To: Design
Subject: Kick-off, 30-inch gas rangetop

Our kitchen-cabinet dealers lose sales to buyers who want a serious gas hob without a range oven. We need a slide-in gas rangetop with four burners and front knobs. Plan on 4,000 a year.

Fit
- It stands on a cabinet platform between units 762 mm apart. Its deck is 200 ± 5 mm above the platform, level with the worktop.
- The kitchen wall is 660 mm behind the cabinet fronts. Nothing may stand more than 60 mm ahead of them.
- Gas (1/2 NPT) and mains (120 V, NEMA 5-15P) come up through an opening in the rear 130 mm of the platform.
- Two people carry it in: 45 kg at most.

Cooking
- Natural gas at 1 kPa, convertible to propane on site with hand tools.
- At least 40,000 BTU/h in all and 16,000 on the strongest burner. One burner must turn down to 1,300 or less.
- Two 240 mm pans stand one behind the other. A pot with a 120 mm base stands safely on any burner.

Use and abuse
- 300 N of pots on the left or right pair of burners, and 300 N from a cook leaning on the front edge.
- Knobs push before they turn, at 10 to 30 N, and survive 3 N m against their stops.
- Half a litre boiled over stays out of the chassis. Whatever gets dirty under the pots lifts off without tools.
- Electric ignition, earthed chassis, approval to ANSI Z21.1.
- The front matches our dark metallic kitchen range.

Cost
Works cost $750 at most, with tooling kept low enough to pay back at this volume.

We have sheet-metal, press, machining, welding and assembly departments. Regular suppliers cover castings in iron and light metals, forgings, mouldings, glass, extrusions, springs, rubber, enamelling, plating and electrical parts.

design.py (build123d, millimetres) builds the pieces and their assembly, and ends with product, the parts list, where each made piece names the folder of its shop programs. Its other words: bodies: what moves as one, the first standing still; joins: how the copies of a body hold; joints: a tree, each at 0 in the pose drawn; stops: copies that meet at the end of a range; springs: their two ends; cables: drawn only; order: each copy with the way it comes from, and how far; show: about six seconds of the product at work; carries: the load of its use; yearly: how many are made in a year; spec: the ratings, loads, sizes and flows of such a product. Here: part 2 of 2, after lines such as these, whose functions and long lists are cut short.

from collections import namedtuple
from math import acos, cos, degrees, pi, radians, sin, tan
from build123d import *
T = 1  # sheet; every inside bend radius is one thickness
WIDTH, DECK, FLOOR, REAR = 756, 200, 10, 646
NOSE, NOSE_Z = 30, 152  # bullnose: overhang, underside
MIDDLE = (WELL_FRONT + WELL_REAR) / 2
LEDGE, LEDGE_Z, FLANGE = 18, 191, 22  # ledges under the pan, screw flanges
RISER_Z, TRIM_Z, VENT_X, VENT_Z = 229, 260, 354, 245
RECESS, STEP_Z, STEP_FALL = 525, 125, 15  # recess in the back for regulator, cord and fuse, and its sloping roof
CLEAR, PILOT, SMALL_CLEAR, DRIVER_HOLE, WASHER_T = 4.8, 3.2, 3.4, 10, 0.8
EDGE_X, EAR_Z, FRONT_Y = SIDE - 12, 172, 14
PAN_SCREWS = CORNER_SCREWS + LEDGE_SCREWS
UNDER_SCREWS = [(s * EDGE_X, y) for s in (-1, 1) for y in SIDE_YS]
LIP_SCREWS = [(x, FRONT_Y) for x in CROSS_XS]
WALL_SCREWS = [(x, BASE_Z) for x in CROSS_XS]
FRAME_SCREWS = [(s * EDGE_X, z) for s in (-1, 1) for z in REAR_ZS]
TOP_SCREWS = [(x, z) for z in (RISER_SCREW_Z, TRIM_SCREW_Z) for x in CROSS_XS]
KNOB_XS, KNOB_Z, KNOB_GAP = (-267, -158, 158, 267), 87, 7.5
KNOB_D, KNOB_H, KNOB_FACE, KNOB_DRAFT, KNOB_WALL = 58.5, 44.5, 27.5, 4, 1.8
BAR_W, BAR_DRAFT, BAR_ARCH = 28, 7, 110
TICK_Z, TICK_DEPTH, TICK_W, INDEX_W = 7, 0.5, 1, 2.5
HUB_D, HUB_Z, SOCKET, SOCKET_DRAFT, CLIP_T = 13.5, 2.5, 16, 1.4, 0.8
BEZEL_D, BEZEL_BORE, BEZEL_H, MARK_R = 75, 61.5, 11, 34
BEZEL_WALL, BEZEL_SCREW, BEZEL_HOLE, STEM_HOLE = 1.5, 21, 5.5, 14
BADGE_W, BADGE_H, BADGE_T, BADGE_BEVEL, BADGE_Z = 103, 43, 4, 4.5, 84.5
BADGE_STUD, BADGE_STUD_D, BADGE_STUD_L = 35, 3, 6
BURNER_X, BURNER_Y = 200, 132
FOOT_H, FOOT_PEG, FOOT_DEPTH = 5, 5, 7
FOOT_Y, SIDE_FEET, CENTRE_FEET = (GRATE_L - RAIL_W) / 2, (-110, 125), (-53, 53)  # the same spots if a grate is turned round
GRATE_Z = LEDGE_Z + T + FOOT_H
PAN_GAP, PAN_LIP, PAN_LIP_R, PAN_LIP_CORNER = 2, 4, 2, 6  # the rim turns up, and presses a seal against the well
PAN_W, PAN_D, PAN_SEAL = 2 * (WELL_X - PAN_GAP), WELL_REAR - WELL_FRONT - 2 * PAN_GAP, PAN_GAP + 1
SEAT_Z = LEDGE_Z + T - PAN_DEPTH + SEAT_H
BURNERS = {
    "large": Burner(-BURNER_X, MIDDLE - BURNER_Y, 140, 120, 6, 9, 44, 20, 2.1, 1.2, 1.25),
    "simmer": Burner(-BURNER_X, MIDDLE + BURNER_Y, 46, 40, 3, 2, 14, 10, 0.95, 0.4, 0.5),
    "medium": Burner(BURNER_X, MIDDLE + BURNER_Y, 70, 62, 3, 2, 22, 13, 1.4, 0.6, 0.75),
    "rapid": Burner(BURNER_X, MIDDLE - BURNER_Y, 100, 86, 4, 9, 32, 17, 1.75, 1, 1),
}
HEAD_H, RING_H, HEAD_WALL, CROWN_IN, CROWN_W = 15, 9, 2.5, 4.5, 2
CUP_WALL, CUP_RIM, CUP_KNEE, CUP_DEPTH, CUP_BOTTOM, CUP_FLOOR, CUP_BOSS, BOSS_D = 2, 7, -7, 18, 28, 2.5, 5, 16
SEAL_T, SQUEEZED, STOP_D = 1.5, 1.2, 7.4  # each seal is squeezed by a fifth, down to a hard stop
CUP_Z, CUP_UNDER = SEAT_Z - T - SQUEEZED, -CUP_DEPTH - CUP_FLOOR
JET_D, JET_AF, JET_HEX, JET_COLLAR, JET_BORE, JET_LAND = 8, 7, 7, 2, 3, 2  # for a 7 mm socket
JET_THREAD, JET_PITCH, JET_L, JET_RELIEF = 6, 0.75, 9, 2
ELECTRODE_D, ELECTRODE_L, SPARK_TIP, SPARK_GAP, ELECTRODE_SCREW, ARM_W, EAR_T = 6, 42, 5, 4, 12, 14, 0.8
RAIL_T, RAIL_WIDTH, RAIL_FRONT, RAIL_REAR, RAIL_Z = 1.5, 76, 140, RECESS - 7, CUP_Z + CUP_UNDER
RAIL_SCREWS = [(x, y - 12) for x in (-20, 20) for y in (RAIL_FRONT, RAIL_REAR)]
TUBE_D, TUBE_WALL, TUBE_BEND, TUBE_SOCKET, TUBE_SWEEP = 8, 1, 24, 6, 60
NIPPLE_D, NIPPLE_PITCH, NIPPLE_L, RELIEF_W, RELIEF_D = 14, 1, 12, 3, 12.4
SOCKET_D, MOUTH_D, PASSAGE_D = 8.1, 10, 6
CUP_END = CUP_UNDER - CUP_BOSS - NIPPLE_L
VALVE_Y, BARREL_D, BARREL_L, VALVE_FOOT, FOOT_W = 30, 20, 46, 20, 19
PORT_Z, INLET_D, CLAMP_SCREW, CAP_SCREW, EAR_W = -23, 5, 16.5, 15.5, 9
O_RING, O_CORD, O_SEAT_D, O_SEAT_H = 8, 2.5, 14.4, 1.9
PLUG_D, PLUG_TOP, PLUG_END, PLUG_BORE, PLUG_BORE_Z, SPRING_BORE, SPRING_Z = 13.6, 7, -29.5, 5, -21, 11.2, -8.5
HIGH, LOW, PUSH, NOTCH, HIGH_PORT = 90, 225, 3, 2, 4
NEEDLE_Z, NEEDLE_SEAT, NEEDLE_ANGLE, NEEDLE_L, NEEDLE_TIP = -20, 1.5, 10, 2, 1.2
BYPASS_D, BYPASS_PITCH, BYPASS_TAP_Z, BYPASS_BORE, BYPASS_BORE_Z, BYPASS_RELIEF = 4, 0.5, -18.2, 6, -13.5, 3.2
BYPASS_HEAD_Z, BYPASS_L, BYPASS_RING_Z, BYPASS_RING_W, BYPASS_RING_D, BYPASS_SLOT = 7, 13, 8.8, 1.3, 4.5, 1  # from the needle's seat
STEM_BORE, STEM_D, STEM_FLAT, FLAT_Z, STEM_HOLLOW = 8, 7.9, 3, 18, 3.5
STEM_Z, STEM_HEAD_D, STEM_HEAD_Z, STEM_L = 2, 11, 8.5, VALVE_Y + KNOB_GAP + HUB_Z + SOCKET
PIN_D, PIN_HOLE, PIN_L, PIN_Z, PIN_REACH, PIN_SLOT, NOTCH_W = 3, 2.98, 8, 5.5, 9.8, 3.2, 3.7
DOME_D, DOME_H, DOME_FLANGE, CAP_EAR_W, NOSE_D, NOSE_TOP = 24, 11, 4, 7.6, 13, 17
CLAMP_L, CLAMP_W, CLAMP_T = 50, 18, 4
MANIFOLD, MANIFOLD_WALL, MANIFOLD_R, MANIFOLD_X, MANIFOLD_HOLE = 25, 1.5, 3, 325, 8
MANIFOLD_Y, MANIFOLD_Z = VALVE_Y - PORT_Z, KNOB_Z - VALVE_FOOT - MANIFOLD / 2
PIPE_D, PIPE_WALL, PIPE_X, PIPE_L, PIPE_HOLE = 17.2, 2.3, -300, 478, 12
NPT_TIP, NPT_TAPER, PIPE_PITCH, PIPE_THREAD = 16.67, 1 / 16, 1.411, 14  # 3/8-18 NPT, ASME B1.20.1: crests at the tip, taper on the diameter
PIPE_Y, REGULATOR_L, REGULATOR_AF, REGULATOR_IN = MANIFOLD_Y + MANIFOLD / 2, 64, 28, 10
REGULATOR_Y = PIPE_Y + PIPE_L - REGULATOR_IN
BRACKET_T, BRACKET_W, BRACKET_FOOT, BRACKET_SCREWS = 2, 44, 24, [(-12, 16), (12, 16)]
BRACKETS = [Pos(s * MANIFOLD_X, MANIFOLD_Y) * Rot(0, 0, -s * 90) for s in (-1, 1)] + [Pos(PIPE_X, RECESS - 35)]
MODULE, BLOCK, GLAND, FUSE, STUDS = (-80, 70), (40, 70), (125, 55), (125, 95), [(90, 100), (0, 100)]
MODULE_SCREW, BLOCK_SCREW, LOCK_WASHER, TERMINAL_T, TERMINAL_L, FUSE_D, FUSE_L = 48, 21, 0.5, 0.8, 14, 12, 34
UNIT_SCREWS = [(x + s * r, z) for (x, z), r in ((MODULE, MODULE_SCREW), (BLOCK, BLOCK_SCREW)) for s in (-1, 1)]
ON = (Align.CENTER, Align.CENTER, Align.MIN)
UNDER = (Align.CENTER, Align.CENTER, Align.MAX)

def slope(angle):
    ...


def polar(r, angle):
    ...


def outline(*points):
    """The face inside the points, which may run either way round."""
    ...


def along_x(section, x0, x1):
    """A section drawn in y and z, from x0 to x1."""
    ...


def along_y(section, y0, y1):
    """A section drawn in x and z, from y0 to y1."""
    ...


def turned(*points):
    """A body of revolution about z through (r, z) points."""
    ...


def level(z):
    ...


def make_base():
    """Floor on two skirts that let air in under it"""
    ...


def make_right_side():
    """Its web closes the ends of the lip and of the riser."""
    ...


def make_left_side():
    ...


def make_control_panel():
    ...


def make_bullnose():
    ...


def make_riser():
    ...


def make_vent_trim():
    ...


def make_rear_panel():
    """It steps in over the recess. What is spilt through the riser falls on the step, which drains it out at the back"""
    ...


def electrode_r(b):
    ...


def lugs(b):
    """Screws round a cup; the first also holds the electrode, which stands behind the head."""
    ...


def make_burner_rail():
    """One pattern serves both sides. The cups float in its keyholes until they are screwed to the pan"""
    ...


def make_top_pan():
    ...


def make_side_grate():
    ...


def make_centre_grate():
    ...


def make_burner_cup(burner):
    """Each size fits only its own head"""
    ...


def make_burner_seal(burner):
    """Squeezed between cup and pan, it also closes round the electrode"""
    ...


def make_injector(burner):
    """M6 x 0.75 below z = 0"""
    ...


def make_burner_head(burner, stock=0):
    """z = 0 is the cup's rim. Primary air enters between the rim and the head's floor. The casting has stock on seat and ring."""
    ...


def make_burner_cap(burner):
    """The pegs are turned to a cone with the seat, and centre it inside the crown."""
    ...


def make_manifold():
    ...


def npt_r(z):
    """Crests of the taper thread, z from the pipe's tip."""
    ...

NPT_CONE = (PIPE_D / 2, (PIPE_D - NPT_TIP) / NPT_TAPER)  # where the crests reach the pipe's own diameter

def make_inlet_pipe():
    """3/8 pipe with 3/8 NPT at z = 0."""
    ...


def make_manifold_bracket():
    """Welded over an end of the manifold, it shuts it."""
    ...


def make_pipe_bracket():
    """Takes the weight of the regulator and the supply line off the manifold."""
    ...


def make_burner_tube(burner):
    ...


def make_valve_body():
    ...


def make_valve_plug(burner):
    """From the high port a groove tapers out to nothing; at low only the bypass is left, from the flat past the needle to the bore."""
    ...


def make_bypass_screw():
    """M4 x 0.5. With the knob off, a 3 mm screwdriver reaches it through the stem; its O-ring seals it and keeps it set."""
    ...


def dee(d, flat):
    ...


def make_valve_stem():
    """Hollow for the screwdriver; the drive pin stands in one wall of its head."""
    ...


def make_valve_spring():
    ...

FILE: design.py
def make_valve_cap(bore=STEM_BORE):
    """The pin locks in a notch at off, and runs in a track whose ends stop it at off and low."""
    reach, roof = PIN_REACH + 0.7, PIN_Z + PIN_D / 2
    pin = Pos(0, reach / 2) * Rectangle(NOTCH_W, reach)
    with BuildPart() as p:
        with BuildSketch():
            SlotCenterToCenter(2 * CAP_SCREW, CAP_EAR_W)
        extrude(amount=DOME_FLANGE, taper=2)
        add(turned((0, 0), (DOME_D / 2 + 0.3, 0), (DOME_D / 2, roof + 1.5), (DOME_D / 2 - 3.5, DOME_H), (NOSE_D / 2, DOME_H),
                   (NOSE_D / 2 - 0.1, NOSE_TOP), (0, NOSE_TOP)))
        Cone(PLUG_D / 2 + 0.7, PLUG_D / 2 + 0.35, STEM_HEAD_Z + 0.6, align=ON, mode=Mode.SUBTRACT)
        with BuildSketch():
            Circle(reach)
            add(outline((0, 0), (0, 30), (30, 30), polar(60, 90 + LOW)), mode=Mode.SUBTRACT)
            add([pin, Rot(0, 0, LOW) * pin])
            Circle(PLUG_D / 2 - 2)
        extrude(amount=roof - NOTCH, taper=2, mode=Mode.SUBTRACT)
        extrude(pin, amount=roof, taper=2, mode=Mode.SUBTRACT)
        Cylinder(bore / 2, NOSE_TOP, align=ON, mode=Mode.SUBTRACT)
        with GridLocations(2 * CAP_SCREW, 0, 2, 1):
            Cylinder(SMALL_CLEAR / 2, DOME_FLANGE, align=ON, mode=Mode.SUBTRACT)
    return p.part


def make_clamp_plate():
    with BuildPart() as p:
        with BuildSketch():
            RectangleRounded(CLAMP_W, CLAMP_L, 3)
            with GridLocations(0, 2 * CLAMP_SCREW, 1, 2):
                Circle(4.5 / 2, mode=Mode.SUBTRACT)
        extrude(amount=CLAMP_T)
    return p.part


# Knob, bezel and badge: z points at the cook

def grip(wall):
    """The knob's outside (wall = 0) or its hollow: a skirt with an arched bar across it."""
    r, h = KNOB_D / 2 - wall, KNOB_H - wall
    foot, face = BAR_W / 2 - wall, KNOB_FACE - wall
    with BuildPart() as p:
        with BuildSketch(Plane.YZ):
            with Locations((0, KNOB_H - BAR_ARCH)):
                Circle(BAR_ARCH - wall)
        extrude(amount=KNOB_D, both=True)
        crest = foot - (h + 1 - face) * slope(BAR_DRAFT)
        add(along_y(outline((-r - 1, 0), (r + 1, 0), (r + 1, face - 2), (foot, face), (crest, h + 1), (-crest, h + 1),
                            (-foot, face), (-r - 1, face - 2)), -KNOB_D, KNOB_D), mode=Mode.INTERSECT)
        Cone(r, r - KNOB_H * slope(KNOB_DRAFT), KNOB_H, align=ON, rotation=(0, 0, 90), mode=Mode.INTERSECT)
        fillet(p.edges().filter_by(lambda e: e.bounding_box().min.Z > 1), 1)
    return p.part


def make_knob():
    with BuildPart() as p:
        add(grip(0))
        add(grip(KNOB_WALL), mode=Mode.SUBTRACT)
        rise = KNOB_H - HUB_Z - 1.2
        with Locations((0, 0, HUB_Z)):  # hub with a D socket, cored on to the roof
            Cone(HUB_D / 2, HUB_D / 2 + rise * slope(1), rise, align=ON)
        with Locations((0, 0, HUB_Z + SOCKET)):
            Cone(2.9, 2.3, rise - SOCKET - 2, align=ON, mode=Mode.SUBTRACT)
        with BuildSketch(level(HUB_Z)):
            add(dee(STEM_D + 2 * CLIP_T, STEM_FLAT + CLIP_T + 0.4))
        extrude(amount=SOCKET, taper=SOCKET_DRAFT, mode=Mode.SUBTRACT)
        for angle, width in ((0, INDEX_W), (HIGH, TICK_W), (LOW, TICK_W)):  # ticks that meet the bezel's mark at off, high and low
            floor = KNOB_D / 2 - TICK_Z * slope(KNOB_DRAFT) - TICK_DEPTH
            with BuildSketch(Plane(Rot(0, 0, -angle) * Pos(0, floor + 2, TICK_Z))):
                Rectangle(width, 4)
            extrude(amount=KNOB_FACE - TICK_Z, taper=-1, mode=Mode.SUBTRACT)
    return p.part


def bezel_ring():
    r, bore = BEZEL_D / 2, BEZEL_BORE / 2
    with BuildPart() as p:
        with BuildSketch(Plane.XZ):
            with BuildLine():
                Polyline((bore + 1.2, BEZEL_H), (bore, BEZEL_H), (bore - 0.3, BEZEL_WALL + 0.6), (bore - 0.9, BEZEL_WALL),
                         (0, BEZEL_WALL), (0, 0), (r, 0), (r - 0.05, 1.5))
                RadiusArc((r - 0.05, 1.5), (bore + 1.2, BEZEL_H), -30)
            make_face()
        revolve(axis=Axis.Z)
    return p.part


def make_bezel():
    r, bore = BEZEL_D / 2, BEZEL_BORE / 2
    with BuildPart() as mark:  # the off mark, a sunk ring
        with Locations((0, MARK_R)):
            Cone(1.9, 2.5, BEZEL_H, align=ON)
            Cone(1.3, 0.7, BEZEL_H, align=ON, mode=Mode.SUBTRACT)
        add(Pos(0, 0, -0.6) * bezel_ring(), mode=Mode.SUBTRACT)
    with BuildPart() as p:
        add(bezel_ring())
        add(mark.part, mode=Mode.SUBTRACT)
        add(turned((bore + 1.6, 0), (r - 1.8, 0), (bore + 3.4, 4), (bore + 1.9, 4)), mode=Mode.SUBTRACT)
        Cylinder(STEM_HOLE / 2, BEZEL_H, mode=Mode.SUBTRACT)
        with GridLocations(2 * BEZEL_SCREW, 0, 2, 1):  # play to centre it on its stem; the screw heads always cover the holes
            Cylinder(BEZEL_HOLE / 2, BEZEL_H, mode=Mode.SUBTRACT)
    return p.part


def make_badge():
    with BuildPart() as p:
        for z, inset in ((0, 0), (1, 0.05), (BADGE_T, BADGE_BEVEL)):
            with BuildSketch(level(z)):
                Rectangle(BADGE_W - 2 * inset, BADGE_H - 2 * inset)
        loft(ruled=True)
        with BuildSketch():  # hollow back and studs
            RectangleRounded(BADGE_W - 6, BADGE_H - 6, 4)
        extrude(amount=2, taper=45, mode=Mode.SUBTRACT)
        with Locations((-BADGE_STUD, 0, 2), (BADGE_STUD, 0, 2)):
            Cone(BADGE_STUD_D / 2 - 0.1, BADGE_STUD_D / 2 + 0.1, BADGE_STUD_L + 2, align=UNDER)
    return p.part


# Bought parts

def make_screw(d, length, head, height):
    with BuildPart() as p:
        Cylinder(d / 2, length, align=UNDER)
        Cylinder(head / 2, height, align=ON)
        fillet(p.edges().sort_by(Axis.Z)[-1], height / 2)
    return p.part


def make_nut(d, flats, height):
    with BuildPart() as p:
        with BuildSketch():
            RegularPolygon(flats / 2, 6, major_radius=False)
            Circle(d / 2, mode=Mode.SUBTRACT)
        extrude(amount=height)
    return p.part


def make_ring(bore, d, height):
    return turned((bore / 2, 0), (d / 2, 0), (d / 2, height), (bore / 2, height))


def make_rod(d, length):
    return turned((0, 0), (d / 2, 0), (d / 2, length), (0, length))


def make_sleeve():
    """z = 0 is the nipple's mouth, and the tube leaves toward -z."""
    r, cone = TUBE_D / 2, (MOUTH_D - TUBE_D - 0.4) / 2 / slope(30)
    return turned((r, cone), (r + 0.2, cone), (MOUTH_D / 2, 0), (MOUTH_D / 2, -1.5), (r + 0.2, -1.5 - cone), (r, -1.5 - cone))


def make_tube_nut():
    cone = (MOUTH_D - TUBE_D - 0.4) / 2 / slope(30)
    with BuildPart() as p:
        with Locations((0, 0, -4)):
            add(make_nut(TUBE_D + 0.4, 17, 12))
        add(turned((0, 8), (NIPPLE_D / 2, 8), (NIPPLE_D / 2, -1.5), (MOUTH_D / 2, -1.5), (TUBE_D / 2 + 0.2, -1.5 - cone),
                   (0, -1.5 - cone)), mode=Mode.SUBTRACT)
    return p.part


def make_regulator():
    """3/8 NPT outlet at z = 0, 1/2 NPT inlet at the far end, diaphragm case toward +y; a plain bore for its inside"""
    cone = [(r, REGULATOR_IN - z) for r, z in (NPT_CONE, (npt_r(REGULATOR_IN - PIPE_THREAD), REGULATOR_IN - PIPE_THREAD))]
    with BuildPart() as p:
        add(make_nut(PIPE_HOLE, REGULATOR_AF, REGULATOR_L), rotation=(0, 0, 30))
        with Locations(Plane((0, 10, REGULATOR_L / 2 - 4), z_dir=(0, 1, 0))):
            add(turned((0, 0), (16, 0), (25, 8), (25, 13), (12, 20), (9, 20), (9, 36), (0, 36)))
        add(turned((0, 0), (PIPE_D / 2, 0), *cone, (0, PIPE_THREAD)), mode=Mode.SUBTRACT)
        with Locations((0, 0, REGULATOR_L)):
            Cylinder(21.3 / 2, 15, align=UNDER, mode=Mode.SUBTRACT)
    return p.part


def make_pan_seal():
    """Stuck round the wall of the well."""
    with BuildPart() as p:
        with BuildSketch():
            Rectangle(PAN_W + 2 * PAN_GAP, PAN_D + 2 * PAN_GAP)
            RectangleRounded(PAN_W - 2 * (PAN_SEAL - PAN_GAP), PAN_D - 2 * (PAN_SEAL - PAN_GAP), PAN_LIP_CORNER - 1, mode=Mode.SUBTRACT)
        extrude(amount=-PAN_SEAL)
    return p.part


def make_switch():
    """It slips over the nose of the valve's cap, and its prongs snap behind an ear of the valve's body."""
    side, catch = EAR_W / 2 + 0.1, -EAR_W - 0.3
    prong = outline((side, DOME_H), (side, catch), (side - 0.75, catch), (side, catch - 2.5), (side + 1.5, catch - 2.5), (side + 1.5, DOME_H))
    with BuildPart() as p:
        add(along_x(prong, CAP_SCREW - 2.5, CAP_SCREW + 1.5))
        mirror(about=Plane.XZ)
        with Locations((2, 0, DOME_H)):
            Box(30, 24, 13, align=ON)
        with Locations((0, 16, 16)), GridLocations(12, 0, 2, 1):
            Box(0.8, 8, 4.8)
        add(turned((0, DOME_H), (NOSE_D / 2 + 0.1, DOME_H), (NOSE_D / 2 + 0.1, FLAT_Z + 0.4), (8, FLAT_Z + 0.4), (8, FLAT_Z + 4.6),
                   (4.5, FLAT_Z + 4.6), (4.5, 30), (0, 30)), mode=Mode.SUBTRACT)
    return p.part

def make_switch_rotor():
    with BuildPart() as p:
        with BuildSketch(level(FLAT_Z + 0.5)):
            Circle(7.9)
            add(dee(STEM_D + 0.2, STEM_FLAT + 0.1), mode=Mode.SUBTRACT)
        extrude(amount=4)
    return p.part


def make_knob_clip():
    with BuildPart() as p:
        with BuildSketch():
            add(dee(STEM_D + 2 * CLIP_T, STEM_FLAT + CLIP_T + 0.43))
        extrude(amount=SOCKET - 2, taper=SOCKET_DRAFT)
        with BuildSketch():
            add(dee(STEM_D, STEM_FLAT - 0.03))
        extrude(amount=SOCKET, mode=Mode.SUBTRACT)
    return p.part

def make_electrode(burner):
    """Plugged on its lead and put in from above once the pan is on; z = 0 lies on the pan, and the tip faces the head's spark port."""
    tip, r = CUP_RIM - SQUEEZED - T + BURNERS[burner].lift + RING_H - 1, ELECTRODE_D / 2
    with BuildPart() as p:
        add(turned((0, -ELECTRODE_L), (1, -ELECTRODE_L), (1, 8 - ELECTRODE_L), (r, 8 - ELECTRODE_L), (r, tip - 5), (1, tip - 4),
                   (1, tip - 1.5), (SPARK_TIP / 2, tip - 1.5), (SPARK_TIP / 2, tip), (0, tip)))
        with BuildSketch():
            SlotCenterPoint((ELECTRODE_SCREW / 2, 0), (0, 0), 10)
            with Locations((ELECTRODE_SCREW, 0)):
                Circle(4.5 / 2, mode=Mode.SUBTRACT)
        extrude(amount=EAR_T)
    return p.part


def make_unit(size, screw, tabs):
    """A box with two screw bosses on its back, z = 0, and spade terminals at (x, side)."""
    with BuildPart() as p:
        Box(*size, align=ON)
        Box(2 * screw + 12, 12, 10, align=ON)
        with Locations(*[(x, side * (size[1] / 2 + 4), size[2] / 2) for x, side in tabs]):
            Box(4.8, 8, 0.8)
        with GridLocations(2 * screw, 0, 2, 1):
            Cylinder(PILOT / 2, 10, align=ON, mode=Mode.SUBTRACT)
    return p.part


MODULE_SIZE, BLOCK_SIZE = (80, 36, 26), (30, 24, 16)
MODULE_TABS = [(x, 1) for x in (-30, -10, 10, 30)] + [(x, -1) for x in (-10, 10, 30)]
BLOCK_TABS = [(x, side) for x in (-7, 7) for side in (-1, 1)]


def make_gland():
    with BuildPart() as p:
        add(make_nut(8, 19, 3.5))
        add(turned((4, -8), (8, -8), (8, 7), (10.5, 7), (10.5, 20), (7.6, 25), (4, 25)))
    return p.part


def make_fuse_holder():
    """z = 0 bears on the panel; the cap, outside, unscrews with the fuse."""
    with BuildPart() as p:
        add(turned((0, 6 - FUSE_L), (5, 6 - FUSE_L), (5, -11), (FUSE_D / 2, -11), (FUSE_D / 2, 0), (7.5, 0), (7.5, 3), (6, 3), (6, 10), (0, 10)))
        with Locations((0, 0, -FUSE_L), (0, -4.6, -FUSE_L)):
            Box(4.8, 0.5, 8, align=ON)
    return p.part


def make_ring_terminal():
    with BuildPart() as p:
        with BuildSketch():
            Circle(4)
            Rectangle(3, TERMINAL_L, align=(Align.CENTER, Align.MAX))
            Circle(4.3 / 2, mode=Mode.SUBTRACT)
        extrude(amount=TERMINAL_T)
        with Locations(Plane((0, -TERMINAL_L, 2), z_dir=(0, 1, 0))):
            Cylinder(1.8, 7, align=ON)
    return p.part


def make_mains_plug():
    """NEMA 5-15P"""
    with BuildPart() as p:
        Box(30, 26, 24, align=ON)
        fillet(p.edges().filter_by(Axis.X), 5)
        with Locations((-23, -6.35, 16.9), (-23, 6.35, 16.9)):
            Box(16, 1.5, 6.3)
        with Locations((-24.5, 0, 5)):
            Cylinder(2.4, 19, rotation=(0, 90, 0))
    return p.part


def make_grate_foot():
    """Two barbs hold its peg in the grate."""
    peg, barb = FOOT_PEG / 2, FOOT_PEG / 2 + 0.3
    return turned((0, -FOOT_H), (4, -FOOT_H), (5, 0), (peg, 0), (peg, 1.5), (barb, 1.5), (peg, 3.5), (barb, 3.5), (2.2, 6), (0, 6))


def make_base_foot():
    """Self-adhesive. Under each leg of the rails, it takes the burners' load to the cabinet."""
    return turned((0, T - FLOOR), (8.4, T - FLOOR), (10, 0), (0, 0))


# Places
FRONT, BACK, DOWN = Rot(90, 0, 0), Rot(-90, 0, 0), Rot(180, 0, 0)  # where a piece's z points
VALVES = [Pos(x, VALVE_Y, KNOB_Z) * FRONT for x in KNOB_XS]
BYPASSES = [v * Pos(0, 0, NEEDLE_Z + b.turns * BYPASS_PITCH) for v, b in zip(VALVES, BURNERS.values())]
CUPS = {name: Pos(b.x, b.y, CUP_Z) for name, b in BURNERS.items()}
SEALS = {name: cup * Pos(0, 0, (SQUEEZED - SEAL_T) / 2) for name, cup in CUPS.items()}
HEADS = {name: cup * Pos(0, 0, CUP_RIM) for name, cup in CUPS.items()}
CAPS = {name: HEADS[name] * Pos(0, 0, b.lift + HEAD_H) for name, b in BURNERS.items()}
JETS = {name: cup * Pos(0, 0, -CUP_DEPTH) for name, cup in CUPS.items()}
ELECTRODES = {name: Plane((b.x, b.y + electrode_r(b), SEAT_Z), Vector(lugs(b)[0]) - (0, electrode_r(b)), (0, 0, 1)).location
              for name, b in BURNERS.items()}
CUP_SCREWS = [Pos(b.x + x, b.y + y, SEAT_Z + (0 if i else EAR_T)) for b in BURNERS.values() for i, (x, y) in enumerate(lugs(b))]
UNIONS = [v * Pos(0, 0, -BARREL_L - NIPPLE_L) for v in VALVES] + [c * Pos(0, 0, CUP_END) for c in CUPS.values()]
CLAMPS = [Pos(x, MANIFOLD_Y, MANIFOLD_Z - MANIFOLD / 2 - CLAMP_T) for x in KNOB_XS]
GRATES = [Pos(BURNER_X, MIDDLE, GRATE_Z), Pos(-BURNER_X, MIDDLE, GRATE_Z) * Rot(0, 0, 180), Pos(0, MIDDLE, GRATE_Z)]
FEET = [g * Pos(x, y) for g, xs in zip(GRATES, (SIDE_FEET, SIDE_FEET, CENTRE_FEET)) for x in xs for y in (-FOOT_Y, FOOT_Y)]
MAINS_PLUG = (GLAND[0] - 130, RECESS + 50, 0)


def on_rear(spot, y=RECESS):
    return Pos(spot[0], y, spot[1])


if __name__ == "__main__":
    tapping, pan_washer, terminal = make_screw(4.2, 9.5, 8, 3.5), make_ring(4.3, 9, WASHER_T), make_ring_terminal()
    side_grate, foot, rail, bracket = make_side_grate(), make_grate_foot(), make_burner_rail(), make_manifold_bracket()
    cup_screw, tube_nut, sleeve = make_screw(4, 10, 8, 3.1), make_tube_nut(), make_sleeve()
    body, stem, spring, cap = make_valve_body(), make_valve_stem(), make_valve_spring(), make_valve_cap()
    bypass, bypass_ring = make_bypass_screw(), Torus((BYPASS_RING_D + 1) / 2, 1 / 2)
    pin, cap_screw, switch, rotor = make_rod(PIN_D, PIN_L), make_screw(3, 10, 5.6, 2.4), make_switch(), make_switch_rotor()
    o_ring, clamp, clamp_screw = Torus((O_RING + O_CORD) / 2, O_CORD / 2), make_clamp_plate(), make_screw(4, 30, 8, 3.1)
    knob, clip, bezel, badge_clip = make_knob(), make_knob_clip(), make_bezel(), make_ring(BADGE_STUD_D - 0.05, 9, 0.4)
    stud, washer, nut, base_foot = make_rod(4, 12), make_ring(4.3, 8, LOCK_WASHER), make_nut(4, 7, 3.2), make_base_foot()
    assembly = Compound(children=[
        Pos() * make_base(),  # Base-1
        Pos() * make_left_side(),  # Left side-1
        Pos() * make_right_side(),  # Right side-1
        Pos() * make_rear_panel(),  # Rear panel-1
        Pos() * make_control_panel(),  # Control panel-1
        Pos() * make_bullnose(),  # Bullnose-1
        Pos() * make_riser(),  # Riser-1
        Pos() * make_vent_trim(),  # Vent trim-1
        Pos() * make_top_pan(),  # Top pan-1
        Pos(0, MIDDLE, LEDGE_Z + T + PAN_LIP) * make_pan_seal(),  # Pan seal-1
        *[Pos(s * BURNER_X, 0) * rail for s in (-1, 1)],  # Burner rail
        *[Pos(s * BURNER_X, y, FLOOR - T) * base_foot for s in (-1, 1) for y in (RAIL_FRONT, RAIL_REAR - 8)],  # Base foot
        *[g * side_grate for g in GRATES[:2]],  # Side grate
        GRATES[2] * make_centre_grate(),  # Centre grate-1
        *[f * foot for f in FEET],  # Grate foot
        CUPS["large"] * make_burner_cup("large"),  # Large burner cup-1
        CUPS["simmer"] * make_burner_cup("simmer"),  # Simmer burner cup-1
        CUPS["medium"] * make_burner_cup("medium"),  # Medium burner cup-1
        CUPS["rapid"] * make_burner_cup("rapid"),  # Rapid burner cup-1
        SEALS["large"] * make_burner_seal("large"),  # Large burner seal-1
        SEALS["simmer"] * make_burner_seal("simmer"),  # Simmer burner seal-1
        SEALS["medium"] * make_burner_seal("medium"),  # Medium burner seal-1
        SEALS["rapid"] * make_burner_seal("rapid"),  # Rapid burner seal-1
        *[place * cup_screw for place in CUP_SCREWS],  # Cup screw
        HEADS["large"] * make_burner_head("large"),  # Large head-1
        HEADS["simmer"] * make_burner_head("simmer"),  # Simmer head-1
        HEADS["medium"] * make_burner_head("medium"),  # Medium head-1
        HEADS["rapid"] * make_burner_head("rapid"),  # Rapid head-1
        CAPS["large"] * make_burner_cap("large"),  # Large cap-1
        CAPS["simmer"] * make_burner_cap("simmer"),  # Simmer cap-1
        CAPS["medium"] * make_burner_cap("medium"),  # Medium cap-1
        CAPS["rapid"] * make_burner_cap("rapid"),  # Rapid cap-1
        JETS["large"] * make_injector("large"),  # Large injector-1
        JETS["simmer"] * make_injector("simmer"),  # Simmer injector-1
        JETS["medium"] * make_injector("medium"),  # Medium injector-1
        JETS["rapid"] * make_injector("rapid"),  # Rapid injector-1
        Pos() * make_burner_tube("large"),  # Large tube-1
        Pos() * make_burner_tube("simmer"),  # Simmer tube-1
        Pos() * make_burner_tube("medium"),  # Medium tube-1
        Pos() * make_burner_tube("rapid"),  # Rapid tube-1
        *[u * tube_nut for u in UNIONS],  # Tube nut
        *[u * sleeve for u in UNIONS],  # Sleeve
        *[ELECTRODES[b] * make_electrode(b) for b in ("large", "rapid")],  # Long electrode
        *[ELECTRODES[b] * make_electrode(b) for b in ("simmer", "medium")],  # Short electrode
        Pos(0, MANIFOLD_Y, MANIFOLD_Z) * make_manifold(),  # Manifold-1
        Pos(PIPE_X, PIPE_Y + PIPE_L, MANIFOLD_Z) * FRONT * make_inlet_pipe(),  # Inlet pipe-1
        *[b * bracket for b in BRACKETS[:2]],  # Manifold bracket
        BRACKETS[2] * make_pipe_bracket(),  # Pipe bracket-1
        Pos(PIPE_X, REGULATOR_Y, MANIFOLD_Z) * BACK * Rot(0, 0, 180) * make_regulator(),  # Regulator-1
        *[v * body for v in VALVES],  # Valve body
        VALVES[0] * make_valve_plug("large"),  # Large valve plug-1
        VALVES[1] * make_valve_plug("simmer"),  # Simmer valve plug-1
        VALVES[2] * make_valve_plug("medium"),  # Medium valve plug-1
        VALVES[3] * make_valve_plug("rapid"),  # Rapid valve plug-1
        *[place * bypass for place in BYPASSES],  # Bypass screw
        *[place * Pos(0, 0, BYPASS_RING_Z) * bypass_ring for place in BYPASSES],  # Bypass O-ring
        *[v * Pos(0, 0, SPRING_Z) * spring for v in VALVES],  # Valve spring
        *[v * stem for v in VALVES],  # Valve stem
        *[v * Pos(0, PIN_REACH, PIN_Z) * FRONT * pin for v in VALVES],  # Drive pin
        *[v * cap for v in VALVES],  # Valve cap
        *[v * Pos(s * CAP_SCREW, 0, DOME_FLANGE) * cap_screw for v in VALVES for s in (-1, 1)],  # Cap screw
        *[v * switch for v in VALVES],  # Ignition switch
        *[v * rotor for v in VALVES],  # Switch rotor
        *[Pos(x, MANIFOLD_Y, KNOB_Z - VALVE_FOOT + O_SEAT_H / 2) * o_ring for x in KNOB_XS],  # Valve O-ring
        *[c * clamp for c in CLAMPS],  # Clamp plate
        *[c * Pos(0, s * CLAMP_SCREW) * DOWN * clamp_screw for c in CLAMPS for s in (-1, 1)],  # Clamp screw
        *[Pos(x, -KNOB_GAP, KNOB_Z) * FRONT * knob for x in KNOB_XS],  # Knob
        *[Pos(x, -KNOB_GAP - HUB_Z, KNOB_Z) * FRONT * clip for x in KNOB_XS],  # Knob clip
        *[Pos(x, 0, KNOB_Z) * FRONT * bezel for x in KNOB_XS],  # Bezel
        *[Pos(x + s * BEZEL_SCREW, -BEZEL_WALL, KNOB_Z) * FRONT * tapping for x in KNOB_XS for s in (-1, 1)],  # Bezel screw
        Pos(0, 0, BADGE_Z) * FRONT * make_badge(),  # Badge-1
        *[Pos(s * BADGE_STUD, T, BADGE_Z) * BACK * badge_clip for s in (-1, 1)],  # Badge clip
        on_rear(MODULE) * FRONT * make_unit(MODULE_SIZE, MODULE_SCREW, MODULE_TABS),  # Spark module-1
        on_rear(BLOCK) * FRONT * make_unit(BLOCK_SIZE, BLOCK_SCREW, BLOCK_TABS),  # Terminal block-1
        on_rear(GLAND, RECESS + T) * BACK * make_gland(),  # Cord gland-1
        on_rear(GLAND) * FRONT * make_nut(16, 24, 8),  # Gland nut-1
        *[on_rear(s, RECESS + T) * FRONT * stud for s in STUDS],  # Earth stud
        *[on_rear(s) * FRONT * washer for s in STUDS],  # Earth washer
        *[on_rear(s, RECESS - LOCK_WASHER) * FRONT * terminal for s in STUDS],  # Earth terminal
        *[on_rear(s, RECESS - LOCK_WASHER - TERMINAL_T) * FRONT * nut for s in STUDS],  # Earth nut
        on_rear(FUSE, RECESS + T) * BACK * Rot(0, 0, 180) * make_fuse_holder(),  # Fuse holder-1
        on_rear(FUSE) * FRONT * make_nut(FUSE_D, 18, 6),  # Fuse nut-1
        Pos(MAINS_PLUG) * make_mains_plug(),  # Mains plug-1
        *[Pos(x, y, FLOOR - T) * DOWN * tapping for x, y in UNDER_SCREWS + LIP_SCREWS],  # Base screw
        *[b * Pos(x, y, FLOOR - T) * DOWN * tapping for b in BRACKETS for x, y in BRACKET_SCREWS],  # Bracket screw
        *[Pos(s * BURNER_X + x, y, FLOOR - T) * DOWN * tapping for s in (-1, 1) for x, y in RAIL_SCREWS],  # Rail screw
        *[on_rear(s, RECESS + T) * BACK * tapping for s in WALL_SCREWS],  # Rear screw
        *[on_rear(s, REAR + T) * BACK * tapping for s in FRAME_SCREWS + TOP_SCREWS],  # Rear screw
        *[on_rear(s, RECESS + T) * BACK * tapping for s in UNIT_SCREWS],  # Unit screw
        *[Pos(s * EDGE_X, 0, EAR_Z) * FRONT * tapping for s in (-1, 1)],  # Panel screw
        *[Pos(x, y, LEDGE_Z + T) * pan_washer for x, y in PAN_SCREWS],  # Pan washer
        *[Pos(x, y, LEDGE_Z + T + WASHER_T) * tapping for x, y in PAN_SCREWS],  # Pan screw
    ])


# The product

def made(folder, material, finish, **more):
    return {"folder": folder, "material": material, "finish": finish, **more}


def bought(name, finish, material, grams, **more):
    return {"bought": name, "finish": finish, "material": material, "grams": grams, **more}


def thread(male, d, pitch, start, end):
    return {"male": male, "d": d, "pitch": pitch, "from": list(start), "to": list(end)}


def copies(name, first, last):
    return [f"{name}-{i}" for i in range(first, last + 1)]


def put(names, way, travel):
    return {"put": [names] if isinstance(names, str) else names, "from": list(way), "travel": travel}


def at(place, *point):
    return list((place * Pos(point)).position)


def lead(finish, *stations, d=2.4):
    return {"d": d, "finish": finish, "through": [["frame", list(point), list(way)] for point, way in stations]}


def tab(spot, size, x, side):
    """Tip of a terminal of a unit on the wall of the recess."""
    return spot[0] + x, RECESS - size[2] / 2, spot[1] + side * (size[1] / 2 + 7)


UP, LOWER, AHEAD, BEHIND, LEFT, RIGHT = (0, 0, 1), (0, 0, -1), (0, -1, 0), (0, 1, 0), (-1, 0, 0), (1, 0, 0)
FOUR = range(1, 5)
NAMES = [b.capitalize() for b in BURNERS]
BLACK_STEEL, ZINCED = "blackened steel", "zinc steel"  # the case's black is vapour-deposited
IRON, GLOSS = "#242424 paint", "#111112 paint"
STAINLESS, GALVANISED = "stainless steel 430", "galvanised steel DX51D"
SWITCH = "gas valve ignition switch 120 V 1 A"

pieces = {
    **{n: made(n.lower().replace(" ", "_"), STAINLESS, BLACK_STEEL)
       for n in ("Left side", "Right side", "Control panel", "Bullnose", "Riser", "Vent trim")},
    **{n: made(n.lower().replace(" ", "_"), GALVANISED, ZINCED) for n in ("Base", "Rear panel", "Burner rail")},
    **{n: made(n.lower().replace(" ", "_"), "mild steel S235", ZINCED)
       for n in ("Manifold", "Manifold bracket", "Pipe bracket", "Clamp plate")},
    "Inlet pipe": made("inlet_pipe", "mild steel S235", ZINCED, threads=[thread(True, PIPE_D, PIPE_PITCH, (0, 0, 0), (0, 0, PIPE_THREAD))]),
    "Top pan": made("top_pan", "steel DC01", GLOSS),  # of the enamelling grade DC01EK
    "Side grate": made("side_grate", "cast iron", IRON),
    "Centre grate": made("centre_grate", "cast iron", IRON),
    **{f"{n} burner cup": made(f"{n.lower()}_burner_cup", "aluminium A380", "aluminium", threads=[
        thread(False, JET_THREAD, JET_PITCH, (0, 0, -CUP_DEPTH), (0, 0, CUP_END + TUBE_SOCKET)),
        thread(True, NIPPLE_D, NIPPLE_PITCH, (0, 0, CUP_END), (0, 0, CUP_END + NIPPLE_L - RELIEF_W))]) for n in NAMES},

    **{f"{n} burner seal": made(f"{n.lower()}_burner_seal", "silicone", "black rubber") for n in NAMES},
    **{f"{n} head": made(f"{n.lower()}_head", "aluminium A380", "aluminium") for n in NAMES},
    **{f"{n} cap": made(f"{n.lower()}_cap", "cast iron", IRON) for n in NAMES},
    **{f"{n} injector": made(f"{n.lower()}_injector", "brass C360", "brass",
                             threads=[thread(True, JET_THREAD, JET_PITCH, (0, 0, -JET_RELIEF), (0, 0, -JET_L))]) for n in NAMES},
    **{f"{n} tube": made(f"{n.lower()}_tube", "aluminium 3003-H14", "aluminium") for n in NAMES},

    "Valve body": made("valve_body", "aluminium 6061-T6", "aluminium", threads=[
        thread(True, NIPPLE_D, NIPPLE_PITCH, (0, 0, -BARREL_L - NIPPLE_L), (0, 0, -BARREL_L - RELIEF_W))]),
    **{f"{n} valve plug": made(f"{n.lower()}_valve_plug", "brass C360", "brass", threads=[
        thread(False, BYPASS_D, BYPASS_PITCH, (0, 0, BYPASS_BORE_Z), (0, 0, BYPASS_TAP_Z))]) for n in NAMES},
    "Bypass screw": made("bypass_screw", "brass C360", "brass", threads=[
        thread(True, BYPASS_D, BYPASS_PITCH, (0, 0, NEEDLE_L), (0, 0, BYPASS_HEAD_Z - BYPASS_RING_W))]),
    "Valve stem": made("valve_stem", "free-cutting steel 11SMnPb30", ZINCED),
    "Valve spring": made("valve_spring", "stainless steel 304", "stainless steel"),
    "Valve cap": made("valve_cap", "zinc", "zinc"),
    "Knob": made("knob", "zinc", "#2c2c2e nickel"),
    "Bezel": made("bezel", "zinc", "#111112 nickel"),
    "Badge": made("badge", "zinc", "#555557 nickel"),
    **{f"{n} screw": {"bought": "TAPPING 4.2x9.5"} for n in ("Base", "Bracket", "Rail", "Rear", "Unit", "Panel", "Bezel")},
    "Pan screw": {"bought": "TAPPING 4.2x9.5", "finish": "stainless steel"},
    "Pan washer": bought("PTFE washer 4.3 x 9 x 0.8", "white plastic", "PTFE", 0.1),
    "Pan seal": bought("self-adhesive silicone sponge strip 3 x 3", "black rubber", "silicone foam", 10),
    "Cup screw": {"bought": "ISO7045 M4x10", "finish": "stainless steel"},
    "Cap screw": {"bought": "ISO7045 M3x10"},
    "Clamp screw": {"bought": "ISO7045 M4x30"},
    "Drive pin": bought("hardened dowel pin ISO 8734 3x8", "steel", "hardened steel", 0.4),
    "Valve O-ring": {"bought": "ORING 8x2.5", "material": "rubber NBR"},
    "Bypass O-ring": {"bought": "ORING 4.5x1", "material": "rubber NBR"},
    "Earth stud": {"bought": "STUD M4x12"},
    "Earth nut": {"bought": "ISO4032 M4"},
    "Base foot": {"bought": "FOOT 20x9"},
    "Cord gland": {"bought": "GLAND M16"},
    "Gland nut": {"bought": "ISO4035 M16x1.5"},
    "Fuse nut": {"bought": "ISO4035 M12x1"},
    "Fuse holder": bought("panel fuse holder 5 x 20 with fuse T 0.5 A 250 V", "black plastic", "PA6 V0", 6,
                          threads=[thread(True, FUSE_D, 1, (0, 0, 0), (0, 0, -11))]),
    "Earth terminal": bought("crimp ring terminal M4, 1.5 mm2", "tin", "copper", 0.6),
    "Tube nut": bought("compression nut M14x1 for 8 mm tube", "brass", "brass", 12,
                       threads=[thread(False, NIPPLE_D, NIPPLE_PITCH, (0, 0, 8), (0, 0, -1.5))]),
    "Sleeve": bought("compression sleeve for 8 mm tube", "brass", "brass", 1),
    # Its cap is turned over for propane
    "Regulator": bought("convertible appliance gas regulator 1 and 2.5 kPa, 1/2 NPT in, 3/8 NPT out", "aluminium", "aluminium", 190,
                        threads=[thread(False, PIPE_D, PIPE_PITCH, (0, 0, 0), (0, 0, PIPE_THREAD)),
                                 thread(False, 21.3, 1.814, (0, 0, REGULATOR_L), (0, 0, REGULATOR_L - 15))]),
    "Ignition switch": bought(SWITCH, "black plastic", "PBT-GF30 V0", 9),
    "Switch rotor": bought(SWITCH, "white plastic", "PBT-GF30 V0", 1),
    "Long electrode": bought("ceramic spark electrode 15 kV, 64 mm", "white ceramic", "ceramic", 6),
    "Short electrode": bought("ceramic spark electrode 15 kV, 57 mm", "white ceramic", "ceramic", 5),
    "Spark module": bought("spark ignition module 120 V 2 W, four outlets", "black plastic", "PBT-GF30 V0", 110),
    "Terminal block": bought("terminal block 2-pole 250 V 10 A", "white plastic", "PA6 V0", 15),
    "Mains plug": bought("mains plug NEMA 5-15P 120 V", "black plastic", "PVC", 30),
    "Knob clip": bought("knob spring clip for 8 mm D shaft", "blackened steel", "spring steel", 1),
    "Earth washer": bought("toothed lock washer DIN 6798 A M4", ZINCED, "spring steel", 0.2),
    "Badge clip": bought("push-on retaining clip 3 mm", "blackened steel", "spring steel", 0.2),
    "Grate foot": bought("push-in silicone bumper 10 x 5", "black rubber", "silicone", 0.5),
}

joins = [["Inlet pipe-1", "Manifold-1", "weld"], ["Pipe bracket-1", "Inlet pipe-1", "weld"]]  # TIG, all round
joins += [[b, "Manifold-1", "weld"] for b in copies("Manifold bracket", 1, 2)]
joins += [["Regulator-1", "Inlet pipe-1", "glue"]]  # the taper thread is drawn up with anaerobic pipe sealant
joins += [[s, "Rear panel-1", "press"] for s in copies("Earth stud", 1, 2)]
joins += [[f, "Base-1", "glue"] for f in copies("Base foot", 1, 4)]
joins += [["Pan seal-1", wall, "glue"] for wall in ("Bullnose-1", "Riser-1", "Left side-1", "Right side-1")]
joins += [[c, "Badge-1", "clamp"] for c in copies("Badge clip", 1, 2)]
for i, name in enumerate(("Side grate-1", "Side grate-2", "Centre grate-1")):
    for f in copies("Grate foot", 4 * i + 1, 4 * i + 4):
        joins += [[f, name, "press"], [f, "Top pan-1", "rests"]]

bodies, joints, stops, springs, valve_steps, tube_steps = {"frame": ["Base-1"]}, [], [], [], [], []
for i, name, valve in zip(FOUR, NAMES, VALVES):
    plug, valve_cap = f"{name} valve plug-1", f"Valve cap-{i}"
    # The stem's flat turns the switch's rotor and slides through it; the rotor is listed with the plug
    bodies[f"plug {i}"] = [plug, f"Switch rotor-{i}", f"Valve spring-{i}", f"Bypass screw-{i}", f"Bypass O-ring-{i}"]
    bodies[f"knob {i}"] = [f"Valve stem-{i}", f"Drive pin-{i}", f"Knob-{i}", f"Knob clip-{i}"]
    joins += [[f"Drive pin-{i}", f"Valve stem-{i}", "press"], [f"Knob clip-{i}", f"Knob-{i}", "clamp"],
              [f"Knob clip-{i}", f"Valve stem-{i}", "clamp"], [f"Ignition switch-{i}", f"Valve body-{i}", "snap"],
              [f"Sleeve-{i}", f"{name} tube-1", "crimp"], [f"Sleeve-{i + 4}", f"{name} tube-1", "crimp"],
              [f"{name} head-1", f"{name} burner cup-1", "rests"], [f"{name} cap-1", f"{name} head-1", "rests"]]
    # The greased taper, seated by the spring, keeps the setting. Out of the notch, the released knob stays 2 mm in.
    joints += [{"name": f"turn {i}", "type": "hinge", "on": "frame", "moves": f"plug {i}", "at": at(valve, 0, 0, 0), "axis": AHEAD,
                "range": [0, LOW], "after": {f"push {i}": PUSH}, "holds_by": [plug, f"Valve body-{i}"]},
               {"name": f"push {i}", "type": "slide", "on": f"plug {i}", "moves": f"knob {i}", "at": at(valve, 0, 0, 0),
                "axis": BEHIND, "range": [0, PUSH]}]
    stops += [{"joint": f"{joint} {i}", "at": value, "between": [f"Drive pin-{i}", other]} for joint, value, other in
              (("push", 0, valve_cap), ("push", PUSH, plug), ("turn", 0, valve_cap), ("turn", LOW, valve_cap))]
    springs += [{"copy": f"Valve spring-{i}", "from": [f"plug {i}", at(valve, 0, 0, SPRING_Z)], "to": [f"knob {i}", at(valve, 0, 0, STEM_Z)]}]
    valve_steps += [
        {"group": f"stem {i}", "steps": [{"put": [f"Valve stem-{i}"]}, put(f"Drive pin-{i}", UP, 20)]},
        {"group": f"needle {i}", "steps": [{"put": [f"Bypass screw-{i}"]}, put(f"Bypass O-ring-{i}", AHEAD, 10)]},
        {"group": f"valve {i}", "steps": [
            {"put": [f"Valve body-{i}"]}, put(plug, AHEAD, 40), put(f"@needle {i}", AHEAD, 30), put(f"Valve spring-{i}", AHEAD, 30),
            put(f"@stem {i}", AHEAD, 20), put(valve_cap, AHEAD, 70), put(copies("Cap screw", 2 * i - 1, 2 * i), AHEAD, 20),
            put([f"Ignition switch-{i}", f"Switch rotor-{i}"], AHEAD, 70)]},
        put(f"Valve O-ring-{i}", UP, 20), put(f"@valve {i}", UP, 30), put(f"Clamp plate-{i}", LOWER, 20),
        put(copies("Clamp screw", 2 * i - 1, 2 * i), LOWER, 40)]
    # The nuts go in with their tube; they are run on, and crimp the sleeves, once the cups are in
    tube_steps += [
        {"group": f"tube {i}", "steps": [
            {"put": [f"{name} tube-1"]}, put(f"Tube nut-{i}", AHEAD, 20), put(f"Sleeve-{i}", AHEAD, 20),
            put(f"Tube nut-{i + 4}", UP, 20), put(f"Sleeve-{i + 4}", UP, 20)]},
        put(f"@tube {i}", BEHIND, 15)]

order = [
    {"put": ["Base-1"]}, put(copies("Base foot", 1, 4), LOWER, 15),
    {"group": "gas train", "steps": [
        {"put": ["Manifold-1"]}, put("Manifold bracket-1", LEFT, 20), put("Manifold bracket-2", RIGHT, 20),
        put("Inlet pipe-1", BEHIND, 20), put("Pipe bracket-1", BEHIND, 100), *valve_steps]},
    put("@gas train", UP, 60), put(copies("Bracket screw", 1, 6), LOWER, 15), *tube_steps,
    put(copies("Burner rail", 1, 2), UP, 150), put(copies("Rail screw", 1, 8), LOWER, 15),
    put([f"{n} burner cup-1" for n in NAMES], UP, 40), put([f"{n} injector-1" for n in NAMES], UP, 35),
    put("Left side-1", LEFT, 50), put("Right side-1", RIGHT, 50), put(copies("Base screw", 1, 8), LOWER, 15),
    {"group": "back", "steps": [
        {"put": ["Rear panel-1"]}, put(copies("Earth stud", 1, 2), BEHIND, 15), put(copies("Earth washer", 1, 2), AHEAD, 15),
        put(copies("Earth terminal", 1, 2), AHEAD, 15), put(copies("Earth nut", 1, 2), AHEAD, 15),
        put("Fuse holder-1", BEHIND, 40), put("Fuse nut-1", AHEAD, 40), put(["Spark module-1", "Terminal block-1"], AHEAD, 15),
        put(copies("Unit screw", 1, 4), BEHIND, 15), put("Cord gland-1", BEHIND, 15), put("Gland nut-1", AHEAD, 15)]},
    put("@back", BEHIND, 180), put(copies("Rear screw", 1, 7), BEHIND, 15), put("Regulator-1", BEHIND, 20), put("Mains plug-1", BEHIND, 100),
    {"group": "fascia", "steps": [{"put": ["Control panel-1"]}, put("Badge-1", AHEAD, 15), put(copies("Badge clip", 1, 2), BEHIND, 15)]},
    put("@fascia", AHEAD, 70), put(copies("Panel screw", 1, 2), AHEAD, 15), put(copies("Base screw", 9, 11), LOWER, 15),
    put(copies("Bezel", 1, 4), AHEAD, 40), put(copies("Bezel screw", 1, 8), AHEAD, 15),
    put("Bullnose-1", AHEAD, 100), put("Riser-1", UP, 70), put(copies("Rear screw", 8, 10), BEHIND, 15),
    put("Vent trim-1", UP, 30), put(copies("Rear screw", 11, 13), BEHIND, 15),
    put([f"{n} burner seal-1" for n in NAMES], UP, 30), put("Pan seal-1", UP, 80), put("Top pan-1", UP, 120),
    put(copies("Long electrode", 1, 2) + copies("Short electrode", 1, 2), UP, 35), put(copies("Cup screw", 1, len(CUP_SCREWS)), UP, 15),
    put(copies("Pan washer", 1, 8), UP, 15), put(copies("Pan screw", 1, 8), UP, 15),
    *[step for i in FOUR for step in (
        {"group": f"grip {i}", "steps": [{"put": [f"Knob-{i}"]}, put(f"Knob clip-{i}", BEHIND, 35)]}, put(f"@grip {i}", AHEAD, 40))],
    put([f"{n} head-1" for n in NAMES], UP, 30), put([f"{n} cap-1" for n in NAMES], UP, 20),
    *[step for i, name in enumerate(("Side grate-1", "Side grate-2", "Centre grate-1")) for step in (
        {"group": f"grate {i + 1}", "steps": [{"put": [name]}, put(copies("Grate foot", 4 * i + 1, 4 * i + 4), LOWER, 15)]},
        put(f"@grate {i + 1}", UP, 80))],
]

# Live runs through the fuse and the four switches, in parallel, to the module; sparks return by the chassis and the module's
split_end, fuse_y = (GLAND[0], RECESS - 14, GLAND[1]), RECESS + T - FUSE_L + 1
earths = [(x, RECESS - LOCK_WASHER - 2, z - TERMINAL_L + 1) for x, z in STUDS]
cables = [
    lead("black rubber", ((MAINS_PLUG[0] + 15, MAINS_PLUG[1], 10), RIGHT), ((GLAND[0] - 20, RECESS + 70, 20), (1, 0.3, 0.7)),
         ((GLAND[0], RECESS + 28, GLAND[1]), AHEAD), (split_end, AHEAD), d=7.8),
    lead("black rubber", (split_end, AHEAD), ((FUSE[0] + 8, fuse_y - 22, FUSE[1] - 15), UP), ((FUSE[0], fuse_y, FUSE[1]), BEHIND)),
    lead("black rubber", ((FUSE[0], fuse_y, FUSE[1] - 4.6), AHEAD), ((FUSE[0] - 45, fuse_y - 10, FUSE[1] + 12), LEFT),
         (tab(BLOCK, BLOCK_SIZE, 7, 1), LOWER)),
    lead("white plastic", (split_end, AHEAD), ((BLOCK[0] + 20, RECESS - 30, BLOCK[1] + 40), LEFT), (tab(BLOCK, BLOCK_SIZE, -7, 1), LOWER)),
    lead("green plastic", (split_end, AHEAD), (earths[0], UP)),
    lead("white plastic", (tab(BLOCK, BLOCK_SIZE, -7, -1), LOWER), ((BLOCK[0] - 35, RECESS - 14, FLOOR + 22), LEFT),
         ((MODULE[0] + 35, RECESS - 20, FLOOR + 16), LEFT), (tab(MODULE, MODULE_SIZE, 10, -1), UP)),
    lead("green plastic", (tab(MODULE, MODULE_SIZE, 30, -1), LOWER), (earths[1], UP)),
]
for x, finish, start, run in ((6, "black rubber", tab(BLOCK, BLOCK_SIZE, 7, -1), 110), (-6, "red plastic", tab(MODULE, MODULE_SIZE, -10, -1), 100)):
    tabs = [at(v, x, 19, 16) for v in VALVES]
    cables += [lead(finish, (start, LOWER), ((start[0], RECESS - 35, FLOOR + 25), AHEAD), ((run, MIDDLE, FLOOR + 20), AHEAD),
                    ((run, RAIL_FRONT + 40, FLOOR + 20), AHEAD),
                    ((run, MANIFOLD_Y, KNOB_Z + 35), (0, -1, 0.3)), (tabs[2], LOWER))]
    cables += [lead(finish, (a, UP), (((a[0] + b[0]) / 2, a[1] + 8 + x, a[2] + 22), RIGHT), (b, LOWER)) for a, b in zip(tabs, tabs[1:])]
for (x, _), burner in zip(MODULE_TABS, ("simmer", "large", "rapid", "medium")):
    end = at(ELECTRODES[burner], 0, 0, 1 - ELECTRODE_L)
    cables += [lead("white plastic", (tab(MODULE, MODULE_SIZE, x, 1), UP), ((MODULE[0] + x, RECESS - 35, 118), AHEAD),
                    ((end[0] * 0.75, min(end[1] + 15, RECESS - 45), 102), (end[0], 0, 0)), (end, UP), d=3)]

product = {
    "name": "Four-burner gas rangetop, 30 inch",
    "yearly": 4000,
    "pieces": pieces, "bodies": bodies, "joins": joins, "joints": joints, "stops": stops, "springs": springs,
    "cables": cables, "order": order,
    "carries": [{"on": [g], "newtons": 300} for g in copies("Side grate", 1, 2)],
    "show": [{"move": {f"push {i}": PUSH for i in (1, 4)}, "seconds": 0.5},
             {"move": {f"turn {i}": HIGH for i in (1, 4)}, "seconds": 1.2},
             {"move": {f"push {i}": NOTCH for i in (1, 4)}, "seconds": 0.6},
             {"move": {"turn 1": LOW, "turn 4": 180}, "seconds": 1.5},
             {"move": {f"turn {i}": 0 for i in (1, 4)}, "seconds": 1.7},
             {"move": {f"push {i}": 0 for i in (1, 4)}, "seconds": 0.5}],
    "spec": {"size": [WIDTH, 699, TRIM_Z], "grams": 36000, "volts": 120, "watts": 2, "mates": [["Regulator-1", "1/2 NPT"]],
             "loads": [{"joint": "turn 1", "newton_metres": 3},  # a full hand against the stop
                       {"on": "Bullnose-1", "newtons": 300, "way": LOWER, "at": [0, -NOSE / 2, DECK]}],  # a cook leaning
             "hot": {**{f"{n} cap-1": 350 for n in NAMES}, **{f"{n} head-1": 200 for n in NAMES},
                     **{f"{n} burner cup-1": 110 for n in NAMES}, **dict.fromkeys(copies("Burner rail", 1, 2), 70)},
             "flows": [{"of": "gas", "bar": 0.01, "in": [PIPE_X, REGULATOR_Y + REGULATOR_L - 3, MANIFOLD_Z],
                        "out": at(JETS["large"], 0, 0, JET_HEX - 0.5), "open": {"push 1": NOTCH, "turn 1": HIGH},
                        "shut": {"turn 1": 0}, "bore": BURNERS["large"].jet}]},
}
